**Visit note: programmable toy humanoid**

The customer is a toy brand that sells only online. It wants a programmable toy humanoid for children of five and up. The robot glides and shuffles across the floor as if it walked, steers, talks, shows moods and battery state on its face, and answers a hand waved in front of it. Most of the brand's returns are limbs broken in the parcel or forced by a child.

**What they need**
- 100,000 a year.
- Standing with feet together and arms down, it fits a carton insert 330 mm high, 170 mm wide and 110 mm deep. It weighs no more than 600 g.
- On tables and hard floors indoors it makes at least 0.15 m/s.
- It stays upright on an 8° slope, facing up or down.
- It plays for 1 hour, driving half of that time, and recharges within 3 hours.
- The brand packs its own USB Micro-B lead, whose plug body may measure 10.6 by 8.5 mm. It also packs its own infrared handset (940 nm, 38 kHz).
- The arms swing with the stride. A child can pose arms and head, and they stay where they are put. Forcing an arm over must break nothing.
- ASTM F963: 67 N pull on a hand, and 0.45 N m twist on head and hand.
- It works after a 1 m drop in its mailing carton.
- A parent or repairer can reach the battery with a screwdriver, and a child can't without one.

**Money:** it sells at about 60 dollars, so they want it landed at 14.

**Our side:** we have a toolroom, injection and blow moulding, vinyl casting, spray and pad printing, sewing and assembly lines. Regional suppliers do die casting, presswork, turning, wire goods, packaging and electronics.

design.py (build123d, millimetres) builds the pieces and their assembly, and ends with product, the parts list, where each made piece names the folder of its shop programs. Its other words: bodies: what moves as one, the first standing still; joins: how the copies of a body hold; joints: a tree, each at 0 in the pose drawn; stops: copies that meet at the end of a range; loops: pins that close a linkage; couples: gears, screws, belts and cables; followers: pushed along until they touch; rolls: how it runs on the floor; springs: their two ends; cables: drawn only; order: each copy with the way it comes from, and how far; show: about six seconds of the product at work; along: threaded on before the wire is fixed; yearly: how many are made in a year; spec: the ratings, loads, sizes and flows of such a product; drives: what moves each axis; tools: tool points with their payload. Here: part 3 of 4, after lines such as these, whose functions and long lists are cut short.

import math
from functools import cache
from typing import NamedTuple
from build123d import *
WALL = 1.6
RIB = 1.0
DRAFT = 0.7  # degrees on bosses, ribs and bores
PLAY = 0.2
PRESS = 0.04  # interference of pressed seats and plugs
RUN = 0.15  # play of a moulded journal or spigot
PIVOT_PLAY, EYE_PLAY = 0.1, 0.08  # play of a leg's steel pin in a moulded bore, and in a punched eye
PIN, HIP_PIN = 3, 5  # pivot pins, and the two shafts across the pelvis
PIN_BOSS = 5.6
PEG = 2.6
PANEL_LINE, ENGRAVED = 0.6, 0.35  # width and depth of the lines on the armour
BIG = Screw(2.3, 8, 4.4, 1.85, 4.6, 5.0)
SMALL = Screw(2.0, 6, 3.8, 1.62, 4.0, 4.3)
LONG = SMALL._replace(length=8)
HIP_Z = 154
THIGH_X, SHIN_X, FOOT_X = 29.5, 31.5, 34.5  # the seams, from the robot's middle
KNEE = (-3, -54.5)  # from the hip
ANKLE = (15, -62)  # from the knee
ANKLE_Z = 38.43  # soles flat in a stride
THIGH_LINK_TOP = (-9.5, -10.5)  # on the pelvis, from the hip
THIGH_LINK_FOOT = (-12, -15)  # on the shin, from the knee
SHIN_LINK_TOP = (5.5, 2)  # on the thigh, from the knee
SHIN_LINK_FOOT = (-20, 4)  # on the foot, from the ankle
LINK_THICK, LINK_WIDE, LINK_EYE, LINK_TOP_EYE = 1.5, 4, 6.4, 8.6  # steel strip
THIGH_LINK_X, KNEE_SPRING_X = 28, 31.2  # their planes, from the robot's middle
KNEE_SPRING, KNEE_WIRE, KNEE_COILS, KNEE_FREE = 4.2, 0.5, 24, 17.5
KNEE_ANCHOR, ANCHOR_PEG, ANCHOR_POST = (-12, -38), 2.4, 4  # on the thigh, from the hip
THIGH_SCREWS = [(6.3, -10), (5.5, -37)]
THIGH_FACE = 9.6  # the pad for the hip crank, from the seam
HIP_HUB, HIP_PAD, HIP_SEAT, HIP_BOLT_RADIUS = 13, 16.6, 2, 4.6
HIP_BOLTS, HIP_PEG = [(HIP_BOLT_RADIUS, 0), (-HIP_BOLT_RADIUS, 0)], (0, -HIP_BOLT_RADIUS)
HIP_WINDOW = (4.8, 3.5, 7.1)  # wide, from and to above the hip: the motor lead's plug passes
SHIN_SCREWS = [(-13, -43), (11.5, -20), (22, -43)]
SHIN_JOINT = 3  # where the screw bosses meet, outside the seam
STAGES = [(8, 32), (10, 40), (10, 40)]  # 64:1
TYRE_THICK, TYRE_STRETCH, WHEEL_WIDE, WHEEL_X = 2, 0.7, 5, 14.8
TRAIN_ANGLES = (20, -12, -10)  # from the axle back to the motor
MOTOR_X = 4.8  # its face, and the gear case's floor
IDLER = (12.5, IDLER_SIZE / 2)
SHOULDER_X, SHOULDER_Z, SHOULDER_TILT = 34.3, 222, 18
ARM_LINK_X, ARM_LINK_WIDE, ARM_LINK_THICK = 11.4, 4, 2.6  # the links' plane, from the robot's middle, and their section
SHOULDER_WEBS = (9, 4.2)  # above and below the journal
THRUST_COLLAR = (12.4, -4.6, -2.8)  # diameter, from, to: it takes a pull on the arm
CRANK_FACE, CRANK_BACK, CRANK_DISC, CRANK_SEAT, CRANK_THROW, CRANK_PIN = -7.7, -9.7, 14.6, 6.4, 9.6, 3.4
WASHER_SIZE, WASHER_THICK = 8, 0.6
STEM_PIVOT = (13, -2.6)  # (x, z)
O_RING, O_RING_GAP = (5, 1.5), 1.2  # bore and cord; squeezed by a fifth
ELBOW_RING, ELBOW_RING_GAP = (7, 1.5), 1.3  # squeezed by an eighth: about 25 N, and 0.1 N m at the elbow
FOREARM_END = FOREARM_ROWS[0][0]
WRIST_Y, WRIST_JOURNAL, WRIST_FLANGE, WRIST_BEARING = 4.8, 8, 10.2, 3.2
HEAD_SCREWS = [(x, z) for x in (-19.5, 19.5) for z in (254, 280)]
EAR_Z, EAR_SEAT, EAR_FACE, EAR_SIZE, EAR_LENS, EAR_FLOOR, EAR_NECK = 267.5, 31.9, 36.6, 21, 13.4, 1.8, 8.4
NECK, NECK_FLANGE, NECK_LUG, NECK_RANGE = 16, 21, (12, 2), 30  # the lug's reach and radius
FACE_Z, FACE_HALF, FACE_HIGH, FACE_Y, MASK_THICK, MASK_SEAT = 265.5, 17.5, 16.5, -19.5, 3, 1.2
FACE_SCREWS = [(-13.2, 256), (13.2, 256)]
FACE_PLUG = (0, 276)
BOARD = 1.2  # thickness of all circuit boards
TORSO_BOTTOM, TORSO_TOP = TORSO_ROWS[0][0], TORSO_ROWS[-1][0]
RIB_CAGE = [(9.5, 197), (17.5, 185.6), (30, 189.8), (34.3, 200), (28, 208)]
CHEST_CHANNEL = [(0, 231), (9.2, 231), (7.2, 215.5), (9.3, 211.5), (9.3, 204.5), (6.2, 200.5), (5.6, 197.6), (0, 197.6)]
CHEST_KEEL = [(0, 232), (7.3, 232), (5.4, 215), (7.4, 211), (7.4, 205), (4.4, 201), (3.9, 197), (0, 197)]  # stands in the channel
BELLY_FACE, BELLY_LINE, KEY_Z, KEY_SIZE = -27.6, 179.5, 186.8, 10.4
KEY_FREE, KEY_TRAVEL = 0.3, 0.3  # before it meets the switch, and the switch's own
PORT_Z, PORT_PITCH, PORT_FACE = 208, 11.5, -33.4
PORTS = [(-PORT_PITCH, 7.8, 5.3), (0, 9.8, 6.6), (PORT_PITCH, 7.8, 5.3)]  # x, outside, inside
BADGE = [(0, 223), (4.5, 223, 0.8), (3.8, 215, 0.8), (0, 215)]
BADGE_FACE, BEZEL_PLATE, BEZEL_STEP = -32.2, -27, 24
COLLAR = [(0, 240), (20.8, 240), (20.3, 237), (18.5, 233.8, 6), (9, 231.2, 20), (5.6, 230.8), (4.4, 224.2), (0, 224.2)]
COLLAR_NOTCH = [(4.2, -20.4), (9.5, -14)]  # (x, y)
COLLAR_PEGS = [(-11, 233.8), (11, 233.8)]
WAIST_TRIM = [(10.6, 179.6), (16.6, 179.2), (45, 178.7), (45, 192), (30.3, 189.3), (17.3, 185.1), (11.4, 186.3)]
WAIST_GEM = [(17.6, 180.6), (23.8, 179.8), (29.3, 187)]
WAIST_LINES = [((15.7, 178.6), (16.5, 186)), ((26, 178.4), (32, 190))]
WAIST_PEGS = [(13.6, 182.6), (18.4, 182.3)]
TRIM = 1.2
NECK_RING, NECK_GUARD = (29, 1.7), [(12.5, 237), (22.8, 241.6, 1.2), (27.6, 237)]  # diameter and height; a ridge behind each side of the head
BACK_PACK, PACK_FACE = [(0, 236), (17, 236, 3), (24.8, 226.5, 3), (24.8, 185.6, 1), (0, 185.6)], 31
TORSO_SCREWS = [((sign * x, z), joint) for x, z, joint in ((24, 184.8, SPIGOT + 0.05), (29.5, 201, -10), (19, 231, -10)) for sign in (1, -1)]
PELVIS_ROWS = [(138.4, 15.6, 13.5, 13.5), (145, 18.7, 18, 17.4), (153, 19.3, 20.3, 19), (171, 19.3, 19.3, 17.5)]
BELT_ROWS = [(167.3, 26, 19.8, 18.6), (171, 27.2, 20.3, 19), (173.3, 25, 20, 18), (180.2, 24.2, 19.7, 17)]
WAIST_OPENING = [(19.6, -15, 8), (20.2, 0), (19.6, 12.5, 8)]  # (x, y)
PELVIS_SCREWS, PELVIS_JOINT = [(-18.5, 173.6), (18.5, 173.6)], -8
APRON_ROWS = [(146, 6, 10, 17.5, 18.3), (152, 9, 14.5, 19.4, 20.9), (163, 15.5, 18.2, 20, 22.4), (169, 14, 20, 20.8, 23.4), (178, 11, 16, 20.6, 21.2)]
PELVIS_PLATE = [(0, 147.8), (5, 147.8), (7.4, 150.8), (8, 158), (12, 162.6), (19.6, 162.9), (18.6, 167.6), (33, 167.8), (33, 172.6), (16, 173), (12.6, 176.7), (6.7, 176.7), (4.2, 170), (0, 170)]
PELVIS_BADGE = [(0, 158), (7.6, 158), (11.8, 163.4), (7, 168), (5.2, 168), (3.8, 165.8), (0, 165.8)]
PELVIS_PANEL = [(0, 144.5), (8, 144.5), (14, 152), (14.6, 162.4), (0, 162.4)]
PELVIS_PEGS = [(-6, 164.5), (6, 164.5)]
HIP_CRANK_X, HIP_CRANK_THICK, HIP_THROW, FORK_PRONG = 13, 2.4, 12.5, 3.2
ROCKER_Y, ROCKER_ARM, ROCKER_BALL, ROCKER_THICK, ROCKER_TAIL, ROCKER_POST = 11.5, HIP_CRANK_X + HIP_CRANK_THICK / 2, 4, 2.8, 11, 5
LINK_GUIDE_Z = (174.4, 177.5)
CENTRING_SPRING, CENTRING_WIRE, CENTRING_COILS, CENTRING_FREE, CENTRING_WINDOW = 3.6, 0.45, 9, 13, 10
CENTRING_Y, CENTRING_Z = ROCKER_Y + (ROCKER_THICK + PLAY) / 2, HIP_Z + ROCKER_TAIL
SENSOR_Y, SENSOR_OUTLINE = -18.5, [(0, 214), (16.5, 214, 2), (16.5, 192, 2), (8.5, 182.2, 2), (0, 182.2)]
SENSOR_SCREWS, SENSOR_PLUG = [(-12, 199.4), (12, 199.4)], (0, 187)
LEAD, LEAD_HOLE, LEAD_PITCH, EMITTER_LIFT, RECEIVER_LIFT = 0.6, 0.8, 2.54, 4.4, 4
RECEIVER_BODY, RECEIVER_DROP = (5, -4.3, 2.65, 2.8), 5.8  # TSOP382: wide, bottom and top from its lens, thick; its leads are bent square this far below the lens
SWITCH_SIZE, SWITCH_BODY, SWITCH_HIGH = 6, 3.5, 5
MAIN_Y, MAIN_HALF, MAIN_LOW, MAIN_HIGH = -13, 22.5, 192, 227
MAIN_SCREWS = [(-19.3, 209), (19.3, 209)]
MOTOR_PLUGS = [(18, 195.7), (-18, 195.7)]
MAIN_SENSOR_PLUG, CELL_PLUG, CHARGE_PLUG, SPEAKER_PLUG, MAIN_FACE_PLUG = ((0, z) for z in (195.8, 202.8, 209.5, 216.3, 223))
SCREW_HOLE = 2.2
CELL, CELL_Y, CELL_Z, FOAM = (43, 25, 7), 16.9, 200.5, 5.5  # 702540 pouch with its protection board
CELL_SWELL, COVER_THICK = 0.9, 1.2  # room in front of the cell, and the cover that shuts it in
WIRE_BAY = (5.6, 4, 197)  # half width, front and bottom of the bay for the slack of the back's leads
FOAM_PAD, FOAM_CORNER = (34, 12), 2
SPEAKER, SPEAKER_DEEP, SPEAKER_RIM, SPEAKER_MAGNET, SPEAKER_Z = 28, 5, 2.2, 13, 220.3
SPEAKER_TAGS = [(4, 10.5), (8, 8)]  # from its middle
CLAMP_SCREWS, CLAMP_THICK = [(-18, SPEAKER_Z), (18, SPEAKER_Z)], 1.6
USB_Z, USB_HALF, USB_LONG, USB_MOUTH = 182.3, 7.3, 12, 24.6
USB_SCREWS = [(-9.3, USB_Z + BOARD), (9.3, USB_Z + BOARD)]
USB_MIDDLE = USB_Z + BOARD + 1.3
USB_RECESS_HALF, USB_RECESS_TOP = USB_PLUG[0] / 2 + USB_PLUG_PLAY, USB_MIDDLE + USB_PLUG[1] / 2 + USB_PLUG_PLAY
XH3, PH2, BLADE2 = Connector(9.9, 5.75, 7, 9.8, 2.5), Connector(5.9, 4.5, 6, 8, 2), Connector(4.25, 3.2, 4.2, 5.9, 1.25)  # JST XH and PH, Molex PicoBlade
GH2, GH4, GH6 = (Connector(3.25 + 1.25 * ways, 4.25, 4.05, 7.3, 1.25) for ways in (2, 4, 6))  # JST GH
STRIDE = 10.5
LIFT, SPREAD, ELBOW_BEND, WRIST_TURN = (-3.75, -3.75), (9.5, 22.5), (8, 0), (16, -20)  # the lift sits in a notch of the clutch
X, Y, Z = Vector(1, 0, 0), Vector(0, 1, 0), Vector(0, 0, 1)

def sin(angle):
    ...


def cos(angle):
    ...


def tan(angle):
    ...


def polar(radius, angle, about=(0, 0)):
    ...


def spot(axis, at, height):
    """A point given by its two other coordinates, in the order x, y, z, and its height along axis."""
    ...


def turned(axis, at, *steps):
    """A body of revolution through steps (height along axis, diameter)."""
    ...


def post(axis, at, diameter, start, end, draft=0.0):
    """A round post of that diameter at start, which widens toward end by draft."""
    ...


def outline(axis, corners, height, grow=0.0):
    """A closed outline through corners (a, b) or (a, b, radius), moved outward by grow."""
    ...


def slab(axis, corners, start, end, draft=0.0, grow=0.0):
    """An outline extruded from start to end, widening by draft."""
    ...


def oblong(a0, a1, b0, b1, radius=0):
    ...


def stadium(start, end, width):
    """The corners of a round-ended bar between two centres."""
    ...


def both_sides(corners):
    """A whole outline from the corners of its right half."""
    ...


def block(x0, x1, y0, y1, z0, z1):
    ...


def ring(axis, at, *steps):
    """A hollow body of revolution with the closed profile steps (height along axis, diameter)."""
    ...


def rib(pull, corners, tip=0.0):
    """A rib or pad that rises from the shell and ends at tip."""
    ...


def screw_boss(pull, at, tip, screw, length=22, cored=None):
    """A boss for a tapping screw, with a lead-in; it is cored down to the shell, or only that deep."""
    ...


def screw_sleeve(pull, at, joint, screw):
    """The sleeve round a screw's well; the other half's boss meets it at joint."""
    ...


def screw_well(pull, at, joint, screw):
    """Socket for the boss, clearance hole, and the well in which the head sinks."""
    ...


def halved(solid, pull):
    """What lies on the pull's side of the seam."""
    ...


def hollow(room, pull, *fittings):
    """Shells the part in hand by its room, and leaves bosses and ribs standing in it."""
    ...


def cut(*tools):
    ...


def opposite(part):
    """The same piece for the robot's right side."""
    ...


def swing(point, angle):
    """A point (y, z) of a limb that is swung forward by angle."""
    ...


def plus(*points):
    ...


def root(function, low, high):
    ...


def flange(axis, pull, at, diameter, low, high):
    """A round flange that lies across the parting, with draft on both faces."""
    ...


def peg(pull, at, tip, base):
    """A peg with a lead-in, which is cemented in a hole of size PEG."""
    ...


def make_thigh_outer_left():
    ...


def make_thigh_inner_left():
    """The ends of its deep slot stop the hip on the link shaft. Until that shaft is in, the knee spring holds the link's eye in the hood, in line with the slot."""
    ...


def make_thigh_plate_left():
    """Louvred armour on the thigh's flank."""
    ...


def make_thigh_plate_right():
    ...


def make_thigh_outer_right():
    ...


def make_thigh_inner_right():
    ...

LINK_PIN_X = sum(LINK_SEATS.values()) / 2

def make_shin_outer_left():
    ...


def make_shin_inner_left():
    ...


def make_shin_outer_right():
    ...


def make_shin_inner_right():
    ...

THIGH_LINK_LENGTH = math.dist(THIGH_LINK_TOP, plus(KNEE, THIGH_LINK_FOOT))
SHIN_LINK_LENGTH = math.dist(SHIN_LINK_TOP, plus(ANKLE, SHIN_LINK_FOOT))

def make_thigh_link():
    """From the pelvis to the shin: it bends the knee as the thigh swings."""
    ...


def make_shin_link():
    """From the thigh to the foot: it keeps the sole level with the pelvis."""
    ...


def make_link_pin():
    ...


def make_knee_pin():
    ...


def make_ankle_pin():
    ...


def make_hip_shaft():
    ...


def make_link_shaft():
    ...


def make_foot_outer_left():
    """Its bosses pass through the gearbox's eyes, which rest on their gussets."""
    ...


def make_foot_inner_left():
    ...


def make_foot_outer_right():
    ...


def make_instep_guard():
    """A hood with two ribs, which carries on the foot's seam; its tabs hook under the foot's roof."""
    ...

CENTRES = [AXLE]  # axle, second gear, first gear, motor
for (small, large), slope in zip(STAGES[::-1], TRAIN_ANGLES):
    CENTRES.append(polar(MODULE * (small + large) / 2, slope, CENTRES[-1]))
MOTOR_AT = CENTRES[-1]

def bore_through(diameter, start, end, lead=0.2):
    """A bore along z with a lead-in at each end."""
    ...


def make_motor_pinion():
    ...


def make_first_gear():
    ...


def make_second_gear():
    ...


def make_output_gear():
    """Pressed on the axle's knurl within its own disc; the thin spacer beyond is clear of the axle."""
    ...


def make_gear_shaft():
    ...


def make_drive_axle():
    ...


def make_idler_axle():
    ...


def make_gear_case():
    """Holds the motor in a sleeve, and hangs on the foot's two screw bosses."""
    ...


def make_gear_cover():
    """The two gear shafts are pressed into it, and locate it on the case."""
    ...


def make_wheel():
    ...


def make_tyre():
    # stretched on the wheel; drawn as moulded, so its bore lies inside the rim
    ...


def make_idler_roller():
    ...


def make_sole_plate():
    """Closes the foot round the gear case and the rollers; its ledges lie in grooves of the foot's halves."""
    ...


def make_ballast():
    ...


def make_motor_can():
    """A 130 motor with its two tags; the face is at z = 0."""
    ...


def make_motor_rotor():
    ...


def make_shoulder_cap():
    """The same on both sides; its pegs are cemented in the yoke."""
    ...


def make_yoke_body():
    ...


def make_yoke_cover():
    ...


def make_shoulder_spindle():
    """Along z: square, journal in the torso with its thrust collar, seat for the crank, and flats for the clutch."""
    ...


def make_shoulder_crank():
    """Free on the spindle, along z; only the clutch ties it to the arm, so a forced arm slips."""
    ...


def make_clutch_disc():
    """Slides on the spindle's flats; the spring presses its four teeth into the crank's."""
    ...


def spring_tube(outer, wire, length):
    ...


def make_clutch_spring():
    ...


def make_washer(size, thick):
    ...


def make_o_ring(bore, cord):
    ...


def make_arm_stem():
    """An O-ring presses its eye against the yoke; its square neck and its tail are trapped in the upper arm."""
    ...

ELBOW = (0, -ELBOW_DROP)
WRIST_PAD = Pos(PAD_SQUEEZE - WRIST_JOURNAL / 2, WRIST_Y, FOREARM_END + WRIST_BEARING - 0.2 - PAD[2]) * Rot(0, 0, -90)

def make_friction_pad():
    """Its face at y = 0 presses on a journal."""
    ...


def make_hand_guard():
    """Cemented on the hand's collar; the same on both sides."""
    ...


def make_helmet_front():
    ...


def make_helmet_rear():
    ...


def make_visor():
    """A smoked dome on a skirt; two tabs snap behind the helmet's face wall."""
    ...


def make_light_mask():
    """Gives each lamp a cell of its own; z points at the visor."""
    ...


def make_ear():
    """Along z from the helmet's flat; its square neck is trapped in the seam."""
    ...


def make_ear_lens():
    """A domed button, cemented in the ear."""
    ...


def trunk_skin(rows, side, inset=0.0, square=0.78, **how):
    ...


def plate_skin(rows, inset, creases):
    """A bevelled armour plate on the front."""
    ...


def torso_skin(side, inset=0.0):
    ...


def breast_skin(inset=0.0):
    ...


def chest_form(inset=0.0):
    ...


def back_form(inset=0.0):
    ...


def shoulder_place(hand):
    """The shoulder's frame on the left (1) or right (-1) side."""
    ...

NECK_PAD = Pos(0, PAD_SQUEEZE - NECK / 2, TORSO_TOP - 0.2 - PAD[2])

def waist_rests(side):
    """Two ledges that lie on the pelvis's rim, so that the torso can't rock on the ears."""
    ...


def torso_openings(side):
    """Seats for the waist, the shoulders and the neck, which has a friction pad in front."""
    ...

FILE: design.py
def shoulder_ribs(side):
    """The journal's inner bearing, boxed to the flank by four webs, and the flank's pad for the thrust collar."""
    face, flank = CRANK_FACE + 0.25, -0.9
    far, near = SHOULDER_WEBS
    edge = [(face, far + WALL), (flank, far + WALL), (flank, far), (face + WALL, far), (face + WALL, near + WALL), (flank, near + WALL), (flank, near), (face + WALL, near)]
    box = edge + [(x, -z) for x, z in reversed(edge)]
    pad = oblong(THRUST_COLLAR[2] + PLAY, flank + 0.1, -far - 0.5, far + 0.5)
    return [shoulder_place(hand) * rib(Y * (side * hand), corners) for hand in (1, -1) for corners in (box, pad)]


def port_outline(grow, start, end):
    rings = [post(-Y, (x, PORT_Z), size + 2 * grow, start, end, DRAFT) for x, size, _ in PORTS]
    return rings[0].fuse(*rings[1:], slab(-Y, oblong(-PORT_PITCH, PORT_PITCH, PORT_Z - 0.8, PORT_Z + 0.8), start - 0.6 * (not grow), end, DRAFT, grow))


def hexagon(size):
    return [polar(size / 2, 60 * k, (0, KEY_Z)) for k in range(6)]


def belly_relief():
    """The belly's tongue hangs in front of the waist."""
    return slab(-Y, oblong(-9, 9, 165, TORSO_BOTTOM + 0.3), 23.8, -1, DRAFT)


def neck_seat():
    return post(Z, (0, 0), NECK_FLANGE - 0.4, TORSO_TOP + 0.02, TORSO_TOP + 3)


def neck_ring(side):
    diameter, high = NECK_RING
    return halved(flange(Z, Y, (0, 0), diameter, TORSO_TOP - 1, TORSO_TOP + high), Y * side) - neck_seat()


def make_chest():
    reach, radius = NECK_LUG
    stop = reach * sin(NECK_RANGE) + radius + 0.08
    with BuildPart() as chest:
        add(chest_form())
        cage = torso_skin(-1, -1.2) & slab(-Y, RIB_CAGE, 35, 8, 1)
        add([cage, cage.mirror(Plane.YZ), neck_ring(-1)])
        cut(slab(-Y, both_sides(CHEST_CHANNEL), 24, 36, 4) - breast_skin(0.55) - slab(-Y, both_sides(CHEST_KEEL), 32, 23, 2))
        cut(slab(-Y, oblong(-9, 9, BELLY_LINE, BELLY_LINE + PANEL_LINE), -BELLY_FACE - ENGRAVED, 30, 2))
        add(post(-Y, (0, PORT_Z), 14.6, 33, 31.5, 25))
        bosses = [screw_boss(-Y, at, -joint, BIG) for at, joint in TORSO_SCREWS] + [screw_boss(-Y, at, -SENSOR_Y, SMALL) for at in SENSOR_SCREWS] + [screw_boss(-Y, at, -MAIN_Y, SMALL) for at in MAIN_SCREWS]
        collars = [ring(-Y, at, (2.05, 4), (22, 4), (22, 6.9), (2.05, 6.4)) for at, _ in TORSO_SCREWS[:2]]
        stops = [rib(-Y, oblong(*sorted((sign * stop, sign * (stop + 2))), TORSO_TOP - WALL - 2.2, TORSO_TOP), 7.6) for sign in (1, -1)]
        pads = [rib(-Y, oblong(-6, 6, 214, 224.2), 1.3 - BEZEL_PLATE), *(rib(-Y, oblong(x - 0.7, x + 0.7, PORT_Z - 7.4, PORT_Z - 5.2), 0.05 - BEZEL_PLATE) for x in (-6, 6))]
        hollow(chest_form(WALL), -Y, *bosses, *collars, *stops, *pads, *shoulder_ribs(-1), *waist_rests(-1))
        cut(*torso_openings(-1), belly_relief())
        cut(port_outline(0.1, 36, 28), slab(-Y, both_sides(BADGE), 34, 27.5, DRAFT, 0.1), slab(-Y, hexagon(KEY_SIZE), 30, 25.5, 0, PLAY))
        cut(*(post(-Y, (sign * x, z), PEG, 17, 30) for x, z in WAIST_PEGS for sign in (1, -1)), *(post(-Y, at, PEG, 16, 30) for at in COLLAR_PEGS))
    return chest.part

def usb_opening():
    """USB micro-B: 8 x 3 for the shell, in a recess for the plug's body, which is open below."""
    recess = oblong(-USB_RECESS_HALF, USB_RECESS_HALF, TORSO_BOTTOM, USB_RECESS_TOP, 1)
    return [slab(Y, oblong(-4.2, 4.2, USB_MIDDLE - 1.6, USB_MIDDLE + 1.6, 0.6), USB_MOUTH - 4.6, PACK_FACE + 2), slab(Y, recess, USB_MOUTH + 0.6, PACK_FACE + 4, 1)]


def grille():
    return [polar(4.2 * ring_no, 360 * k / max(6 * ring_no, 1), (0, SPEAKER_Z)) for ring_no in range(3) for k in range(max(6 * ring_no, 1))]


def make_back():
    floor, low = PACK_FACE - WALL, CELL_Z - CELL[1] / 2
    with BuildPart() as back:
        add(back_form())
        ridge = slab(Y, NECK_GUARD, 0, 10, -2)
        add([ridge, ridge.mirror(Plane.YZ), neck_ring(1)])
        sleeves = [screw_sleeve(Y, at, joint, BIG) for at, joint in TORSO_SCREWS]
        sleeves += [rib(Y, [(sign * x, z) for x, z in ((25.3, 179), (30, 179), (30, 185.5), (26.5, 185.5))], 0.3) for sign in (1, -1)]
        speaker = [ring(Y, (0, SPEAKER_Z), (floor - 2, SPEAKER + 0.5), (floor - 1.6, SPEAKER + 0.2), (floor + 1, SPEAKER + 0.2), (floor + 1, SPEAKER + 2.4), (floor - 2, SPEAKER + 2.3)), *(screw_boss(Y, at, floor - SPEAKER_DEEP, SMALL) for at in CLAMP_SCREWS)]
        pocket = [rib(Y, oblong(*sorted((sign * (CELL[0] / 2 + 0.3), sign * (CELL[0] / 2 + 2.4))), CELL_Z - 6, CELL_Z + 8), CELL_Y - CELL_SWELL) for sign in (1, -1)]
        pocket += [rib(Y, oblong(*sorted((sign * 12.5, sign * 18)), low - 0.3 - RIB, low - 0.3), CELL_Y - CELL_SWELL) for sign in (1, -1)]
        usb = [screw_boss(Y, at, USB_MOUTH - USB_LONG, SMALL) for at in USB_SCREWS] + [rib(Y, oblong(-USB_RECESS_HALF - WALL, USB_RECESS_HALF + WALL, TORSO_BOTTOM + 1, USB_RECESS_TOP + WALL), USB_MOUTH - 0.6)]
        usb += [rib(Y, oblong(*sorted((sign * (USB_HALF - 1.3), sign * (USB_HALF + 1.2))), USB_Z - 1.3, USB_Z + BOARD + 1.3), USB_MOUTH - USB_LONG + 0.3) for sign in (1, -1)]
        hollow(back_form(WALL), Y, *sleeves, *speaker, *pocket, *usb, *shoulder_ribs(1), *waist_rests(1))
        cut(*torso_openings(1), *(screw_well(Y, at, joint, BIG) for at, joint in TORSO_SCREWS))
        cut(slab(Y, oblong(-USB_HALF, USB_HALF, USB_Z, USB_Z + BOARD), USB_MOUTH - 0.55, 0, 0.6, 0.03), *usb_opening())
        cut(*(post(Y, at, 2, floor - 0.5, PACK_FACE + 2) for at in grille()))
    return back.part


def collar_notch():
    return slab(Z, both_sides(COLLAR_NOTCH), TORSO_TOP - 5, TORSO_TOP + 20)


def make_collar():
    with BuildPart() as collar:
        add(chest_form(-TRIM) & slab(-Y, both_sides(COLLAR), 36, NECK_RING[0] / 2 + 0.5, 1))
        cut(chest_form(-0.05), collar_notch())
        add([peg(-Y, at, 19, 30) & chest_form(-TRIM / 2) for at in COLLAR_PEGS])
    return collar.part


@cache
def make_waist_trim_left():
    with BuildPart() as trim:
        add(torso_skin(-1, -TRIM) & slab(-Y, WAIST_TRIM, 30, 1, 1, -0.3))
        add(torso_skin(-1, -TRIM - 0.8) & slab(-Y, WAIST_GEM, 30, 12, 1, -0.2))
        cut(torso_skin(-1, -0.05), *(slab(-Y, stadium(a, b, PANEL_LINE), 10, 30) - torso_skin(-1, ENGRAVED - TRIM) for a, b in WAIST_LINES))
        add([peg(-Y, at, tip, 30) & torso_skin(-1, -TRIM / 2) for at, tip in zip(WAIST_PEGS, (20.2, 19.3))])
    return trim.part


def make_waist_trim_right():
    return opposite(make_waist_trim_left())


def make_sensor_bezel():
    """Three light tubes, the middle one with a chamber for the receiver; the sensor board presses it against the chest, and it backs the badge."""
    back, (wide, _, top, _) = -BEZEL_PLATE - 1.4, RECEIVER_BODY
    chamber = oblong(-wide / 2 - 0.9, wide / 2 + 0.9, PORT_Z - RECEIVER_DROP - 0.7, PORT_Z + top + 0.8, 0.3)
    with BuildPart() as bezel:
        add(port_outline(0, -PORT_FACE, -BEZEL_PLATE))
        add(slab(-Y, both_sides([(0, 223.5), (5, 223.5, 1), (5, 213.6), (16.5, 213.6, 2), (16.5, 202.4, 2), (8, 202.4), (7, 200), (0, 200)]), back, -BEZEL_PLATE))
        add([post(-Y, (x, PORT_Z), inside + 3.4, -SENSOR_Y, back, DRAFT) for x, _, inside in PORTS if x])
        add(slab(-Y, chamber, -SENSOR_Y, back, DRAFT, 1.15))
        cut(slab(-Y, chamber, back, -SENSOR_Y - 1, DRAFT))
        for x, _, inside in PORTS:
            behind = [(-SENSOR_Y, inside + 1.2), (BEZEL_STEP, inside + 1.05)] if x else []
            cut(turned(-Y, (x, PORT_Z), *behind, (BEZEL_STEP, inside), (-PORT_FACE - 0.5, inside + 0.25), (-PORT_FACE, inside + 1)))
    return bezel.part


def make_chest_badge():
    base = -BEZEL_PLATE + 0.02
    with BuildPart() as badge:
        add(Solid.make_loft([outline(-Y, both_sides(BADGE), *level) for level in ((base, 0), (-BADGE_FACE - 0.6, -0.08), (-BADGE_FACE, -0.6))], ruled=True))
        add(slab(-Y, both_sides(BADGE), base, base + 1.2, 0, 1))
        cut(slab(-Y, [corner[:2] for corner in both_sides(BADGE)], -BADGE_FACE - 1.4, base - 1, 1, -1.5))
    return badge.part


def make_power_key():
    """Its flange bears behind the chest, and its pin stands just clear of the switch."""
    inside, face = -BELLY_FACE - WALL - 0.02, -BELLY_FACE + 1.8
    with BuildPart() as key:
        add(Solid.make_loft([outline(-Y, hexagon(KEY_SIZE), *level) for level in ((inside, 0), (face - 0.8, -0.05), (face, -0.9))], ruled=True))
        add(slab(-Y, hexagon(KEY_SIZE), inside - 1.1, inside, 0, 1))
        cut(slab(-Y, hexagon(KEY_SIZE), face - 1.4, inside - 2, 1, -1.4))
        add(post(-Y, (0, KEY_Z), 2.6, -SENSOR_Y + SWITCH_HIGH + KEY_FREE, face - 1, DRAFT))
    return key.part


@cache
def pelvis_form(side, inset=0.0):
    """Crotch, belt and waist; the front has the swell under the pelvis plate."""
    form = trunk_skin(PELVIS_ROWS, side, inset, 0.84, creases=(2,), through=(False, inset > 0)) + trunk_skin(BELT_ROWS, side, inset, creases=(1, 2), lean=(1, 1))
    return form + plate_skin(APRON_ROWS[:-1] + [(177.6, *APRON_ROWS[-1][1:])], inset, (2, 3)) if side < 0 else form


def link_shaft_slot(grow):
    z = HIP_Z + THIGH_LINK_TOP[1]
    return oblong(-30, 30, z - HIP_PIN / 2 - grow, z + HIP_PIN / 2 + grow)


def pelvis_openings(side):
    waist = slab(Z, both_sides(WAIST_OPENING), BELT_ROWS[-1][0] - WALL - 0.7, BELT_ROWS[-1][0] + 0.3)
    hips = [post(X, (0, HIP_Z), HIP_HUB + 0.2, sign * 16.5, sign * 25) for sign in (1, -1)]
    slot = [post(X, plus((0, HIP_Z), THIGH_LINK_TOP), HIP_PIN + 0.06, -30, 30), slab(-Y, link_shaft_slot(0.03), -THIGH_LINK_TOP[0], -1, 0.6)]
    return [waist, *hips, *(slot if side < 0 else [])]


def make_pelvis_front():
    """Its ears hang on the torso's lower screws; the tube in the middle seats the hip shaft and keeps the rocker."""
    tip, guide = ROCKER_Y - ROCKER_THICK / 2 - PLAY, ARM_LINK_X - ARM_LINK_THICK / 2 - PLAY - 0.1
    with BuildPart() as pelvis:
        add(pelvis_form(-1))
        add(trunk_skin(PELVIS_ROWS, -1, -0.6, 0.84, creases=(2,)) & slab(-Y, both_sides(PELVIS_PANEL), 30, 12, 1) - slab(-Y, both_sides(PELVIS_PLATE), 31, 11, 1, 0.3))
        tube = ring(-Y, (0, HIP_Z), (-tip, ROCKER_POST + 0.3), (25, ROCKER_POST - 0.45), (25, HIP_PIN + 4.4), (-tip, HIP_PIN + 3.6))
        guides = [rib(-Y, oblong(*sorted((sign * guide, sign * (guide - RIB))), HIP_Z - 5, HIP_Z + 6), 8.5) for sign in (1, -1)]
        for side in (-1, 1):  # a slot in the waist keeps each arm link on its crank pin
            face = ARM_LINK_X + side * (ARM_LINK_THICK / 2 + PLAY + 0.05)
            guides += [rib(-Y, oblong(*sorted((sign * face, sign * (face + side * WALL))), *LINK_GUIDE_Z), 0.2) for sign in (1, -1)]
        hollow(pelvis_form(-1, WALL), -Y, tube, *guides, *(screw_boss(-Y, at, -PELVIS_JOINT, BIG) for at in PELVIS_SCREWS))
        cut(*pelvis_openings(-1), *(post(-Y, at, PEG, 17, 30) for at in PELVIS_PEGS))
        cut(post(X, (0, HIP_Z), HIP_PIN + 0.06, -6, 6), slab(Y, oblong(-6, 6, HIP_Z - HIP_PIN / 2 - 0.03, HIP_Z + HIP_PIN / 2 + 0.03), 0, 12, 0.6))
        for (x, z), _ in TORSO_SCREWS[:2]:
            with BuildSketch(Plane.XZ):
                with Locations((x, z)):
                    Circle(3.7)
                with Locations((math.copysign(BELT_ROWS[-1][1] - 1.9, x), z - 2.8)):
                    Rectangle(3.6, 5.6)
                with Locations((x, z)):
                    Circle(BIG.boss / 2 + 0.1, mode=Mode.SUBTRACT)
            extrude(amount=2)
    return pelvis.part


def make_pelvis_rear():
    """Its post carries the rocker, its window the centring spring, and its tongues shut the link shaft's slots."""
    shoulder = ROCKER_Y + ROCKER_THICK / 2 + PLAY
    z, half = HIP_Z + THIGH_LINK_TOP[1], HIP_PIN / 2
    window = oblong(-CENTRING_WINDOW / 2, CENTRING_WINDOW / 2, CENTRING_Z - CENTRING_SPRING / 2 - PLAY, CENTRING_Z + CENTRING_SPRING / 2 + PLAY)
    with BuildPart() as pelvis:
        add(pelvis_form(1))
        pivot = ring(Y, (0, HIP_Z), (half + 0.05, 1.9), (22, 1.5), (22, 8.2), (shoulder, 8), (shoulder, ROCKER_POST), (half + 0.35, ROCKER_POST - 0.25), (half + 0.05, ROCKER_POST - 0.8))
        tongues = [rib(Y, oblong(*sorted((sign * 15.4, sign * 16.6)), z - half + 0.1, z + half - 0.1), THIGH_LINK_TOP[0] + half + 0.05) for sign in (1, -1)]
        frame = slab(Y, window, shoulder, 22, DRAFT, 1.2) - slab(Y, window, shoulder - 1, CENTRING_Y + CENTRING_SPRING / 2 + PLAY)
        hollow(pelvis_form(1, WALL), Y, pivot, frame, *tongues, *(screw_sleeve(Y, at, PELVIS_JOINT, BIG) for at in PELVIS_SCREWS))
        cut(*pelvis_openings(1), *(screw_well(Y, at, PELVIS_JOINT, BIG) for at in PELVIS_SCREWS))
    return pelvis.part


def plate_relief():
    """Under the belt the plate stops short of the flanks."""
    return block(-21, 21, -16.8, 0, 160, 168)


def make_pelvis_plate():
    with BuildPart() as plate:
        add(pelvis_form(-1, -TRIM) & slab(-Y, both_sides(PELVIS_PLATE), 30, 1, 1, -0.2))
        add(pelvis_form(-1, -TRIM - 0.6) & slab(-Y, both_sides(PELVIS_BADGE), 30, 15, 1))
        cut(pelvis_form(-1, -0.05), plate_relief())
        add([peg(-Y, at, 19.3, 30) & pelvis_form(-1, -TRIM / 2) for at in PELVIS_PEGS])
    return plate.part


@cache
def make_hip_crank_left():
    """Screwed to the thigh, it is the hip's journal; its pin drives the arm link, its flared fork the rocker, and the motor lead lies in its notch."""
    outside, face = HIP_CRANK_X + HIP_CRANK_THICK, THIGH_X - THIGH_FACE
    gap, link = ROCKER_BALL + RUN, ARM_LINK_X - ARM_LINK_THICK / 2
    wide, low, _ = HIP_WINDOW
    with BuildPart() as crank:
        with BuildSketch(Plane.YZ.offset(HIP_CRANK_X)):
            Circle(HIP_HUB / 2 + 1)
            SlotCenterPoint((-HIP_THROW / 2, 0), (-HIP_THROW, 0), 5.4)
            with Locations((ROCKER_Y / 2 + 1.2, 0)):
                RectangleRounded(ROCKER_Y + 2.4, ROCKER_BALL + 2 * FORK_PRONG, 2)
            with Locations((ROCKER_Y + 2, 0)):
                SlotOverall(ROCKER_BALL + 5, gap, mode=Mode.SUBTRACT)
            with Locations((ROCKER_Y + 0.5, 0)):
                Polygon((0, -gap / 2), (3, -gap / 2 - 0.8), (3, gap / 2 + 0.8), (0, gap / 2), align=None, mode=Mode.SUBTRACT)
        extrude(amount=HIP_CRANK_THICK)
        add(turned(X, (0, 0), (outside, HIP_HUB + 2), (17.2, HIP_HUB + 1.9), (17.2, HIP_HUB), (face, HIP_HUB - 0.06)))
        add(turned(X, (-HIP_THROW, 0), (link, PIN - 0.5), (link + 0.25, PIN), (HIP_CRANK_X, PIN)))
        add(turned(X, HIP_PEG, (face, PEG), (face + 1.3, PEG), (face + 1.6, PEG - 0.5)))
        cut(*(post(X, at, SMALL.pilot - 0.1, HIP_CRANK_X - 1, face, 0.6) for at in HIP_BOLTS))
        cut(turned(X, (0, 0), (HIP_CRANK_X, HIP_PIN + 0.7), (HIP_CRANK_X + 0.3, HIP_PIN + PIVOT_PLAY), (face, HIP_PIN + PIVOT_PLAY + 0.12)))
        cut(slab(X, oblong(-wide / 2, wide / 2, low, 12, 0.5), HIP_CRANK_X - 1, face + 1, DRAFT), post(X, HIP_PEG, 2, face - 1.6, HIP_CRANK_X - 1, DRAFT))
    return crank.part


def make_hip_crank_right():
    return opposite(make_hip_crank_left())


def make_rocker():
    """Its balls lie in the two cranks' forks, so the legs swing against each other; z runs along its pivot, and its tail has the window for the centring spring."""
    half, high = ROCKER_THICK / 2, CENTRING_SPRING + 2.2
    with BuildPart() as rocker:
        with BuildSketch():
            Circle(ROCKER_POST / 2 + 2.3)
            Polygon((0, 4.6), (-ROCKER_ARM, 1.25), (-ROCKER_ARM, -1.25), (0, -4.6), (ROCKER_ARM, -1.25), (ROCKER_ARM, 1.25), align=None)
            Rectangle(6, ROCKER_TAIL, align=(Align.CENTER, Align.MIN))
            with Locations((0, ROCKER_TAIL)):
                RectangleRounded(CENTRING_WINDOW + 3.2, high + 2.4, 1.2)
        extrude(amount=half, both=True)
        with Locations((-ROCKER_ARM, 0), (ROCKER_ARM, 0)):
            Sphere(ROCKER_BALL / 2)
        with BuildSketch(Plane.XY.offset(-half)):
            with Locations((0, ROCKER_TAIL)):
                Rectangle(CENTRING_WINDOW, high)
        extrude(amount=CENTRING_SPRING / 2 + PLAY / 2, mode=Mode.SUBTRACT)
        bore_through(ROCKER_POST + RUN, -half, half)
    return rocker.part


ARM_LINK_LENGTH = math.dist((-HIP_THROW, HIP_Z), (CRANK_THROW, SHOULDER_Z - (SHOULDER_X - ARM_LINK_X) * tan(SHOULDER_TILT)))


def make_arm_link():
    """From the hip crank up to the shoulder crank, whose slanted pin runs in a waisted eye."""
    half, throat, top = ARM_LINK_THICK / 2, CRANK_PIN / cos(SHOULDER_TILT) + 0.2, (0, ARM_LINK_LENGTH)
    with BuildPart() as link:
        with BuildSketch(Plane.YZ):
            SlotCenterPoint((0, ARM_LINK_LENGTH / 2), top, ARM_LINK_WIDE)
            Circle(LINK_EYE / 2)
            with Locations(top):
                Circle(LINK_EYE / 2 + 0.6)
        extrude(amount=half, both=True)
        cut(turned(X, (0, 0), (-half, PIN + 0.6), (0.25 - half, PIN + RUN), (half - 0.25, PIN + RUN), (half, PIN + 0.6)))
        cut(turned(X, top, (-half, throat + 1.1), (0, throat), (half, throat + 1.1)))
    return link.part


# ---------------------------------------------------------------- electrics


def bare_board(corners, *holes):
    """holes: (centres, diameter)."""
    with BuildPart() as board:
        with BuildSketch():
            add(Face(outline(Z, corners, 0)))
            for centres, diameter in holes:
                with Locations(*centres):
                    Circle(diameter / 2, mode=Mode.SUBTRACT)
        extrude(amount=BOARD)
    return board.part


def from_level(points, z):
    return [(x, height - z, *rest) for x, height, *rest in points]


MAIN_Z = (MAIN_LOW + MAIN_HIGH) / 2
MAIN_CORNERS = oblong(-MAIN_HALF, MAIN_HALF, MAIN_LOW - MAIN_Z, MAIN_HIGH - MAIN_Z, 2)
SENSOR_CORNERS = from_level(both_sides(SENSOR_OUTLINE[1:-1]), PORT_Z)
FACE_CORNERS = oblong(-FACE_HALF, FACE_HALF, -FACE_HIGH, FACE_HIGH, 6)
USB_CORNERS = oblong(-USB_HALF, USB_HALF, 0, USB_LONG - 0.6, 0.5)
EMITTER_LEADS, RECEIVER_LEADS = [(-LEAD_PITCH / 2, 0), (LEAD_PITCH / 2, 0)], [(k * LEAD_PITCH, -RECEIVER_DROP) for k in (-1, 0, 1)]


def make_main_board():
    return bare_board(MAIN_CORNERS, (from_level(MAIN_SCREWS, MAIN_Z), SCREW_HOLE))


def make_sensor_board():
    leads = [plus(lead, (sign * PORT_PITCH, 0)) for lead in EMITTER_LEADS for sign in (1, -1)] + RECEIVER_LEADS
    return bare_board(SENSOR_CORNERS, (from_level(SENSOR_SCREWS, PORT_Z), SCREW_HOLE), (leads, LEAD_HOLE))


def make_face_board():
    return bare_board(FACE_CORNERS, (from_level(FACE_SCREWS, FACE_Z), SCREW_HOLE))


def make_usb_board():
    return bare_board(USB_CORNERS)


def make_emitter():
    """A 5 mm infrared LED, standing on its leads."""
    with BuildPart() as emitter:
        add(turned(Z, (0, 0), (EMITTER_LIFT, 5.8), (EMITTER_LIFT + 1, 5.8), (EMITTER_LIFT + 1, 5), (EMITTER_LIFT + 8.6, 5)))
        fillet(emitter.edges().sort_by(Axis.Z)[-1], 2.3)
        add([post(Z, at, LEAD, -BOARD - 0.8, EMITTER_LIFT) for at in EMITTER_LEADS])
    return emitter.part


def make_receiver():
    """A side-looking TSOP382, whose leads leave its bottom edge and are bent square, so that the lens looks out of the port."""
    wide, bottom, top, thick = RECEIVER_BODY
    bend = RECEIVER_LIFT + 1.2
    with BuildPart() as receiver:
        add(post(Z, (0, 0), 4, RECEIVER_LIFT, RECEIVER_LIFT + thick + 2))
        fillet(receiver.edges().sort_by(Axis.Z)[-1], 1.9)
        add(block(-wide / 2, wide / 2, bottom, top, RECEIVER_LIFT, RECEIVER_LIFT + thick))
        for x, y in RECEIVER_LEADS:
            add([post(Z, (x, y), LEAD, -BOARD - 0.8, bend), block(x - 0.35, x + 0.35, y - 0.35, bottom + 0.5, bend - 0.25, bend + 0.25)])
    return receiver.part


def make_switch_body():
    with BuildPart() as body:
        add(block(-SWITCH_SIZE / 2, SWITCH_SIZE / 2, -SWITCH_SIZE / 2, SWITCH_SIZE / 2, 0, SWITCH_BODY))
        cut(turned(Z, (0, 0), (2 - KEY_TRAVEL, 4.6), (2.8, 4.6), (2.8, 3.6), (SWITCH_BODY, 3.6)))
    return body.part


def make_switch_plunger():
    with BuildPart() as plunger:
        add(turned(Z, (0, 0), (2, 4.5), (2.8, 4.5), (2.8, 3.5), (SWITCH_HIGH, 3.5)))
    return plunger.part


def connector_tongue(kind, start, end, grip=0.0):
    """The plug's nose, with its key on one side; grip is its interference."""
    half = kind.wide / 2 - 0.5 + grip / 2
    return block(-half, half, 0.5 - kind.deep / 2, kind.deep / 2 - 0.5, start, end) + block(-0.6, 0.6, 0, kind.deep / 2, start + 1, end)


def make_socket(kind):
    with BuildPart() as socket:
        Box(kind.wide, kind.deep, kind.high, align=(Align.CENTER, Align.CENTER, Align.MIN))
        cut(connector_tongue(kind, 1.2, kind.high))
    return socket.part


def make_plug(kind):
    with BuildPart() as plug:
        with Locations((0, 0, kind.high)):
            Box(kind.wide - 0.1, kind.deep, kind.mated - kind.high, align=(Align.CENTER, Align.CENTER, Align.MIN))
        add(connector_tongue(kind, 1.2, kind.high, PRESS))
    return plug.part


def make_usb_socket():
    """USB micro-B; its mouth is at y = 0."""
    shell = both_sides([(3.45, 0.3), (3.45, 1.4), (2.7, 2.15)])
    with BuildPart() as socket:
        add(slab(Y, shell, -5, 0, grow=0.3))
        cut(slab(Y, shell, -3.5, 0) - block(-2.5, 2.5, -4, -0.9, 0.55, 1.15))
    return socket.part


def make_cell():
    with BuildPart() as cell:
        Box(CELL[0], CELL[2], CELL[1], align=(Align.CENTER, Align.MIN, Align.CENTER))
        fillet(cell.edges().filter_by(Axis.Y), 1.5)
    return cell.part


def make_foam_pad():
    """Adhesive on both faces."""
    with BuildPart() as pad:
        with BuildSketch():
            RectangleRounded(*FOAM_PAD, FOAM_CORNER)
        extrude(amount=FOAM)
    return pad.part


def make_speaker():
    """Its rim lies at z = 0, and its magnet points up."""
    with BuildPart() as speaker:
        add(turned(Z, (0, 0), (0, SPEAKER), (SPEAKER_RIM, SPEAKER), (SPEAKER_RIM, SPEAKER_MAGNET), (SPEAKER_DEEP, SPEAKER_MAGNET)))
        cut(turned(Z, (0, 0), (0, SPEAKER - 2.4), (0.6, SPEAKER - 2.6), (1.5, 9)))
        add([post(Z, at, 2, SPEAKER_RIM, SPEAKER_RIM + 0.4) for at in SPEAKER_TAGS])
    return speaker.part


COVER_LEVELS = (USB_MOUTH - USB_LONG, CELL_Y - CELL_SWELL, PACK_FACE - WALL - SPEAKER_DEEP)  # where the cell cover bears: USB board, pocket, speaker
COVER_STEPS = (CELL_Z - CELL[1] / 2 - 1.8, CELL_Z + CELL[1] / 2 + 0.3)  # the undersides of its two steps


def make_cell_cover():
    """Shuts the cell off from the linkage, clamps the speaker and the USB board, and keeps the slack of their leads between two fins."""
    (board, pocket, magnet), (low, high), (half, front, bottom) = COVER_LEVELS, COVER_STEPS, WIRE_BAY
    thick, edge, top, lean = COVER_THICK, CELL[0] / 2 + 1, SPEAKER_Z + 3, 0.15
    rear = [(board, USB_Z - 1.6), (board, low - lean), (pocket, low), (pocket, high), (magnet, high + lean), (magnet, SPEAKER_Z + 8)]
    fore = [(magnet - CLAMP_THICK, SPEAKER_Z + 8), (magnet - CLAMP_THICK, high + thick + lean), (pocket - thick, high + thick), (pocket - thick, low + thick), (board - thick, low + thick - lean), (board - thick, USB_Z - 1.6)]
    tab = [(USB_HALF - 1.3, low + 2.5), (USB_HALF - 1.3, USB_Z - 1.3, 1), (12.2, USB_Z - 1.3, 1), (12.2, low + 2.5)]
    face = [*tab, (16, low + 2.5), (16, low + 8), (edge, low + 8, 1), (edge, high + 3), (21, top, 2), (8, top), (4, SPEAKER_Z + 7, 2)]
    with BuildPart() as cover:
        add(slab(X, rear + fore, -edge - 1, edge + 1) & slab(Y, both_sides(face), board - thick - 1, magnet + 1, DRAFT))
        for sign in (1, -1):
            fin = slab(Y, oblong(*sorted((sign * half, sign * (half + RIB))), bottom, top - 0.5), front, magnet, DRAFT)
            add(fin & slab(X, [(0, bottom - 1), (pocket - 0.5, bottom - 1), (pocket - 0.5, high + 0.5), (magnet - 0.5, high + 0.5), (magnet - 0.5, top + 1), (0, top + 1)], -edge, edge))
        with BuildSketch(Plane.XZ):
            with Locations(*CLAMP_SCREWS, *USB_SCREWS):
                Circle(SMALL.size / 2 + 0.15)
            with Locations((0, SPEAKER_Z)):
                Circle(3.5)
        extrude(amount=-PACK_FACE, mode=Mode.SUBTRACT)
    return cover.part


def make_screw(screw):
    """A pan-head tapping screw."""
    high = 0.83 * screw.size
    with BuildPart() as part:
        add(turned(Z, (0, 0), (-screw.length, 0.2 * screw.size), (0.8 * screw.size - screw.length, screw.size), (0, screw.size), (0, screw.head), (0.58 * high, screw.head), (high, 0.67 * screw.head)))
        with BuildSketch(Plane.XY.offset(high)):
            Rectangle(screw.size, 0.5)
            Rectangle(0.5, screw.size)
        extrude(amount=-0.9, mode=Mode.SUBTRACT)
    return part.part


# ---------------------------------------------------------------- the linkage, and where each link stands

HIP = (0, HIP_Z)
LINK_SHAFT = plus(HIP, THIGH_LINK_TOP)
ALONG_X, FACING_FRONT, FACING_BACK = Plane.YZ.location, Rot(90, 0, 0), Rot(0, 0, 180) * Rot(90, 0, 0)


def crank_pin(angle):
    """Where the shoulder crank's pin passes the arm link's plane."""
    return CRANK_THROW * cos(angle), SHOULDER_Z - (SHOULDER_X - ARM_LINK_X) * tan(SHOULDER_TILT) - CRANK_THROW * sin(angle) / cos(SHOULDER_TILT)


def linkage(thigh):
    """The angles of shin, foot and shoulder crank that go with the thigh's."""
    knee = plus(HIP, swing(KNEE, thigh))
    shin = root(lambda a: math.dist(plus(knee, swing(THIGH_LINK_FOOT, a)), LINK_SHAFT) - THIGH_LINK_LENGTH, -15, 15)
    foot = root(lambda a: math.dist(plus(swing(ANKLE, shin), swing(SHIN_LINK_FOOT, a)), swing(SHIN_LINK_TOP, thigh)) - SHIN_LINK_LENGTH, -15, 15)
    crank = root(lambda a: math.dist(plus(HIP, swing((-HIP_THROW, 0), thigh)), crank_pin(a)) - ARM_LINK_LENGTH, -30, 30)
    return shin, foot, crank


def at_pivot(x, point, angle=0.0):
    return Pos(x, *point) * Rot(-angle, 0, 0)


def hanging(start, end):
    """The angle of a link that hangs from start to end."""
    return math.degrees(math.atan2(start[0] - end[0], start[1] - end[1]))


def facing(pull, at, level):
    """The place of a screw whose head bears at level, and looks along pull."""
    return Plane(origin=spot(pull, at, level), z_dir=pull).location


def gear_phases():
    """Each gear's turn, from the axle to the motor, so that the teeth mesh."""
    phases = [0.0]
    for (small, large), slope in zip(STAGES[::-1], TRAIN_ANGLES):
        phases.append(slope + 180 + 180 / small + (slope - phases[-1]) * large / small)
    return phases


class Side:
    """The places of one leg and its arm; hand is 1 on the left and -1 on the right."""

    def __init__(self, name, hand, number):
        self.name, self.hand, self.number, self.out = name, hand, number, X * hand
        self.stride = -hand * STRIDE
        shin, foot, crank = linkage(self.stride)
        knee = plus(HIP, swing(KNEE, self.stride))
        ankle = plus(knee, swing(ANKLE, shin))
        on_shin, on_thigh, on_foot = plus(knee, swing(THIGH_LINK_FOOT, shin)), plus(knee, swing(SHIN_LINK_TOP, self.stride)), plus(ankle, swing(SHIN_LINK_FOOT, foot))
        self.thigh = at_pivot(hand * THIGH_X, HIP, self.stride)
        self.hip_crank = at_pivot(0, HIP, self.stride)
        self.shin = at_pivot(hand * SHIN_X, knee, shin)
        self.ankle = at_pivot(hand * FOOT_X, ankle, foot)
        self.foot = self.ankle * Pos(0, 0, -ANKLE_Z)
        self.thigh_link = at_pivot(hand * THIGH_LINK_X, LINK_SHAFT, hanging(LINK_SHAFT, on_shin))
        self.shin_link = at_pivot(hand * SHIN_X, on_thigh, hanging(on_thigh, on_foot))
        self.outward = Rot(0, 90 * hand, 0)  # a pin's knurled end
        self.link_pins = [Pos(hand * x, *at) * self.outward for x, at in ((LINK_PIN_X, on_shin), (SHIN_X, on_thigh), (SHIN_X, on_foot))]
        hooks = [Vector(hand * KNEE_SPRING_X, *at) for at in (on_shin, plus(HIP, swing(KNEE_ANCHOR, self.stride)))]
        pull = (hooks[1] - hooks[0]).normalized()
        self.knee_spring = [hooks[0] + pull * (PIN_BOSS / 2), hooks[1] - pull * (ANCHOR_POST / 2)]
        self.gears = [self.foot * Pos(0, *at) * ALONG_X * Rot(0, 0, phase) for at, phase in zip(CENTRES, gear_phases())]
        self.motor = self.foot * Pos(MOTOR_X, *MOTOR_AT) * ALONG_X
        self.idler = self.foot * Pos(0, *IDLER) * ALONG_X

        hip_pin = plus(HIP, swing((-HIP_THROW, 0), self.stride))
        self.arm_link = at_pivot(hand * ARM_LINK_X, hip_pin, hanging(crank_pin(crank), hip_pin))
        self.lift, self.spread, self.bend, self.twist = (angles[number - 1] for angles in (LIFT, SPREAD, ELBOW_BEND, WRIST_TURN))
        self.crank = shoulder_place(hand) * Rot(-hand * crank, 0, 0) * ALONG_X * Rot(0, 0, 90 - 90 * hand)
        self.yoke = shoulder_place(hand) * Rot(-hand * (crank + self.lift), 0, 0)
        self.spindle = self.yoke * ALONG_X * Rot(0, 0, 45 - 45 * hand)
        self.stem = self.yoke * Pos(STEM_PIVOT[0], 0, STEM_PIVOT[1]) * Rot(0, SHOULDER_TILT - self.spread, 0)
        self.upper_arm = self.stem * Rot(0, 0, 90 - 90 * hand)
        self.forearm = self.upper_arm * at_pivot(0, ELBOW, self.bend)
        self.wrist = self.forearm * Pos(0, WRIST_Y, FOREARM_END) * Rot(0, 0, self.twist)
        self.ear = Pos(0, 0, EAR_Z) * Rot(0, 0, 90 - 90 * hand) * Pos(EAR_SEAT, 0, 0) * ALONG_X

    def screws(self, link, places, joint):
        """Screws that enter a limb from its inner side."""
        return [link * facing(-self.out, at, joint + WALL) for at in places]


SIDES = LEFT, RIGHT = Side("left", 1, 1), Side("right", -1, 2)
ROCKER_TURN = math.degrees(math.asin(ROCKER_Y * tan(STRIDE) / ROCKER_ARM))
ROCKER = Pos(0, ROCKER_Y, HIP_Z) * FACING_FRONT * Rot(0, 0, ROCKER_TURN)
# in a stride the rocker's window has carried one end of the centring spring along, and the other stands in the pelvis's
CENTRING_ENDS = [Vector(x, CENTRING_Y, CENTRING_Z) for x in (-CENTRING_WINDOW / 2, CENTRING_WINDOW / 2 / cos(ROCKER_TURN) - (ROCKER_TAIL + CENTRING_SPRING / 2) * tan(ROCKER_TURN))]


def make_centring_spring():
    return spring_tube(CENTRING_SPRING, CENTRING_WIRE, math.dist(*CENTRING_ENDS))


def make_knee_spring_left():
    """Hooked on the thigh's peg and on the link pin in the shin, it straightens the knee, and so keeps every pivot of the thigh link on one side of its play."""
    return spring_tube(KNEE_SPRING, KNEE_WIRE, math.dist(*LEFT.knee_spring))


def make_knee_spring_right():
    return spring_tube(KNEE_SPRING, KNEE_WIRE, math.dist(*RIGHT.knee_spring))


def between(start, end):
    return Plane(origin=start, z_dir=end - start).location


def on_board(at, y, turn=FACING_BACK):
    return Pos(at[0], y, at[1]) * turn


MOTOR_SOCKETS = [on_board(at, MAIN_Y + BOARD) for at in MOTOR_PLUGS]
CELL_SOCKET, CHARGE_SOCKET, SPEAKER_SOCKET = (on_board(at, MAIN_Y + BOARD) for at in (CELL_PLUG, CHARGE_PLUG, SPEAKER_PLUG))
SENSOR_SOCKETS = [on_board(MAIN_SENSOR_PLUG, MAIN_Y + BOARD), on_board(SENSOR_PLUG, SENSOR_Y + BOARD)]

FACE_SOCKETS = [on_board(MAIN_FACE_PLUG, MAIN_Y + BOARD), on_board(FACE_PLUG, FACE_Y)]
SPEAKER_PLACE = on_board((0, SPEAKER_Z), PACK_FACE - WALL, FACING_FRONT)
PAD_PLACES = [LEFT.forearm * WRIST_PAD, RIGHT.forearm * Pos(0, 2 * WRIST_Y, 0) * Rot(0, 0, 180) * WRIST_PAD, NECK_PAD]
USB_BOARD = Pos(0, USB_MOUTH - USB_LONG, USB_Z)
LINK_UPRIGHT = ALONG_X * Pos(0, 0, -LINK_THICK / 2)

if __name__ == "__main__":
    big_screw, small_screw, long_screw = make_screw(BIG), make_screw(SMALL), make_screw(LONG)
    friction_pad, o_ring, elbow_ring = make_friction_pad(), make_o_ring(*O_RING), make_o_ring(*ELBOW_RING)
    clutch_washer = make_washer(WASHER_SIZE, WASHER_THICK)
    thigh_link, shin_link, link_pin, knee_pin, ankle_pin, guard = make_thigh_link(), make_shin_link(), make_link_pin(), make_knee_pin(), make_ankle_pin(), make_instep_guard()
    gear_case, gear_cover, gear_shaft, sole, ballast = make_gear_case(), make_gear_cover(), make_gear_shaft(), make_sole_plate(), make_ballast()
    can, rotor, pinion, first_gear, second_gear, output_gear = make_motor_can(), make_motor_rotor(), make_motor_pinion(), make_first_gear(), make_second_gear(), make_output_gear()
    drive_axle, wheel, tyre, idler_axle, roller = make_drive_axle(), make_wheel(), make_tyre(), make_idler_axle(), make_idler_roller()
    arm_link, crank, clutch, clutch_spring, spindle = make_arm_link(), make_shoulder_crank(), make_clutch_disc(), make_clutch_spring(), make_shoulder_spindle()
    yoke_body, yoke_cover, cap, stem, hand_guard = make_yoke_body(), make_yoke_cover(), make_shoulder_cap(), make_arm_stem(), make_hand_guard()
    ear, ear_lens, emitter = make_ear(), make_ear_lens(), make_emitter()
    sockets, plugs = ({kind: make(kind) for kind in (XH3, PH2, BLADE2, GH2, GH4, GH6)} for make in (make_socket, make_plug))
    wheel_places = [s.gears[0] * Pos(0, 0, sign * (WHEEL_X + WHEEL_WIDE / 2)) for s in SIDES for sign in (1, -1)]
    assembly = Compound(children=[
        Pos() * make_chest(),  # Chest-1
        Pos() * make_back(),  # Back-1
        *[facing(Y, at, joint + WALL) * big_screw for at, joint in TORSO_SCREWS],  # Torso screw
        Pos() * make_collar(),  # Collar-1
        Pos() * make_waist_trim_left(),  # Waist trim left-1
        Pos() * make_waist_trim_right(),  # Waist trim right-1
        Pos() * make_sensor_bezel(),  # Sensor bezel-1
        Pos() * make_chest_badge(),  # Chest badge-1
        Pos() * make_power_key(),  # Power key-1
        on_board((0, PORT_Z), SENSOR_Y + BOARD, FACING_FRONT) * make_sensor_board(),  # Sensor board-1
        *[on_board((sign * PORT_PITCH, PORT_Z), SENSOR_Y, FACING_FRONT) * emitter for sign in (1, -1)],  # Emitter
        on_board((0, PORT_Z), SENSOR_Y, FACING_FRONT) * make_receiver(),  # Receiver-1
        on_board((0, KEY_Z), SENSOR_Y, FACING_FRONT) * make_switch_body(),  # Switch body-1
        on_board((0, KEY_Z), SENSOR_Y, FACING_FRONT) * make_switch_plunger(),  # Switch plunger-1
        *[facing(Y, at, SENSOR_Y + BOARD) * small_screw for at in SENSOR_SCREWS],  # Sensor board screw
        on_board((0, MAIN_Z), MAIN_Y + BOARD, FACING_FRONT) * make_main_board(),  # Main board-1
        *[facing(Y, at, MAIN_Y + BOARD) * small_screw for at in MAIN_SCREWS],  # Main board screw
        CELL_SOCKET * sockets[XH3],  # Cell socket-1
        CELL_SOCKET * plugs[XH3],  # Cell plug-1
        CHARGE_SOCKET * sockets[PH2],  # Charge socket-1
        CHARGE_SOCKET * plugs[PH2],  # Charge plug-1
        SPEAKER_SOCKET * sockets[GH2],  # Speaker socket-1
        SPEAKER_SOCKET * plugs[GH2],  # Speaker plug-1
        *[place * sockets[BLADE2] for place in MOTOR_SOCKETS],  # Motor socket
        *[place * plugs[BLADE2] for place in MOTOR_SOCKETS],  # Motor plug
        *[place * sockets[GH6] for place in SENSOR_SOCKETS],  # Sensor socket
        *[place * plugs[GH6] for place in SENSOR_SOCKETS],  # Sensor plug
        *[place * sockets[GH4] for place in FACE_SOCKETS],  # Face socket
        *[place * plugs[GH4] for place in FACE_SOCKETS],  # Face plug
        Pos(0, CELL_Y, CELL_Z) * make_cell(),  # Cell-1
        on_board((0, CELL_Z - 3), CELL_Y + CELL[2]) * make_foam_pad(),  # Foam pad-1
        SPEAKER_PLACE * make_speaker(),  # Speaker-1
        Pos() * make_cell_cover(),  # Cell cover-1
        *[facing(-Y, at, SPEAKER_DEEP + CLAMP_THICK + WALL - PACK_FACE) * small_screw for at in CLAMP_SCREWS],  # Speaker screw
        USB_BOARD * make_usb_board(),  # USB board-1
        Pos(0, USB_MOUTH, USB_Z + BOARD) * make_usb_socket(),  # USB socket-1
        *[facing(-Y, at, USB_LONG - USB_MOUTH + COVER_THICK) * small_screw for at in USB_SCREWS],  # USB screw
        Pos() * make_helmet_front(),  # Helmet front-1
        Pos() * make_helmet_rear(),  # Helmet rear-1
        *[facing(Y, at, WALL) * big_screw for at in HEAD_SCREWS],  # Helmet screw
        Pos() * make_visor(),  # Visor-1
        on_board((0, FACE_Z), FACE_Y, FACING_FRONT) * make_face_board(),  # Face board-1
        on_board((0, FACE_Z), FACE_Y - BOARD, FACING_FRONT) * make_light_mask(),  # Light mask-1
        *[facing(-Y, at, BOARD + MASK_SEAT - FACE_Y) * long_screw for at in FACE_SCREWS],  # Face screw
        *[s.ear * ear for s in SIDES],  # Ear
        *[s.ear * Pos(0, 0, EAR_FLOOR) * ear_lens for s in SIDES],  # Ear lens
        Pos() * make_pelvis_front(),  # Pelvis front-1
        Pos() * make_pelvis_rear(),  # Pelvis rear-1
        *[facing(Y, at, PELVIS_JOINT + WALL) * big_screw for at in PELVIS_SCREWS],  # Pelvis screw
        Pos() * make_pelvis_plate(),  # Pelvis plate-1
        Pos(0, *HIP) * ALONG_X * make_hip_shaft(),  # Hip shaft-1
        Pos(0, *LINK_SHAFT) * ALONG_X * make_link_shaft(),  # Link shaft-1
        ROCKER * make_rocker(),  # Rocker-1
        between(*CENTRING_ENDS) * make_centring_spring(),  # Centring spring-1
        LEFT.hip_crank * make_hip_crank_left(),  # Hip crank left-1
        RIGHT.hip_crank * make_hip_crank_right(),  # Hip crank right-1
        *[s.thigh * facing(s.out, at, HIP_SEAT - THIGH_FACE) * small_screw for s in SIDES for at in HIP_BOLTS],  # Hip screw
        LEFT.thigh * make_thigh_outer_left(),  # Thigh outer left-1
        LEFT.thigh * make_thigh_inner_left(),  # Thigh inner left-1
        LEFT.thigh * make_thigh_plate_left(),  # Thigh plate left-1
        RIGHT.thigh * make_thigh_plate_right(),  # Thigh plate right-1
        RIGHT.thigh * make_thigh_outer_right(),  # Thigh outer right-1
        RIGHT.thigh * make_thigh_inner_right(),  # Thigh inner right-1
        *[place * big_screw for s in SIDES for place in s.screws(s.thigh, THIGH_SCREWS, 0)],  # Thigh screw
        LEFT.shin * make_shin_outer_left(),  # Shin outer left-1
        LEFT.shin * make_shin_inner_left(),  # Shin inner left-1
        RIGHT.shin * make_shin_outer_right(),  # Shin outer right-1
        RIGHT.shin * make_shin_inner_right(),  # Shin inner right-1
        *[place * big_screw for s in SIDES for place in s.screws(s.shin, SHIN_SCREWS, -SHIN_JOINT)],  # Shin screw
        *[s.thigh_link * LINK_UPRIGHT * thigh_link for s in SIDES],  # Thigh link
        *[s.shin_link * LINK_UPRIGHT * shin_link for s in SIDES],  # Shin link
        between(*LEFT.knee_spring) * make_knee_spring_left(),  # Knee spring left-1
        between(*RIGHT.knee_spring) * make_knee_spring_right(),  # Knee spring right-1
        *[place * link_pin for s in SIDES for place in s.link_pins],  # Link pin
        *[s.shin * s.outward * knee_pin for s in SIDES],  # Knee pin
        *[s.ankle * s.outward * ankle_pin for s in SIDES],  # Ankle pin
        LEFT.foot * make_foot_outer_left(),  # Foot outer left-1
        LEFT.foot * make_foot_inner_left(),  # Foot inner left-1
        RIGHT.foot * make_foot_outer_right(),  # Foot outer right-1
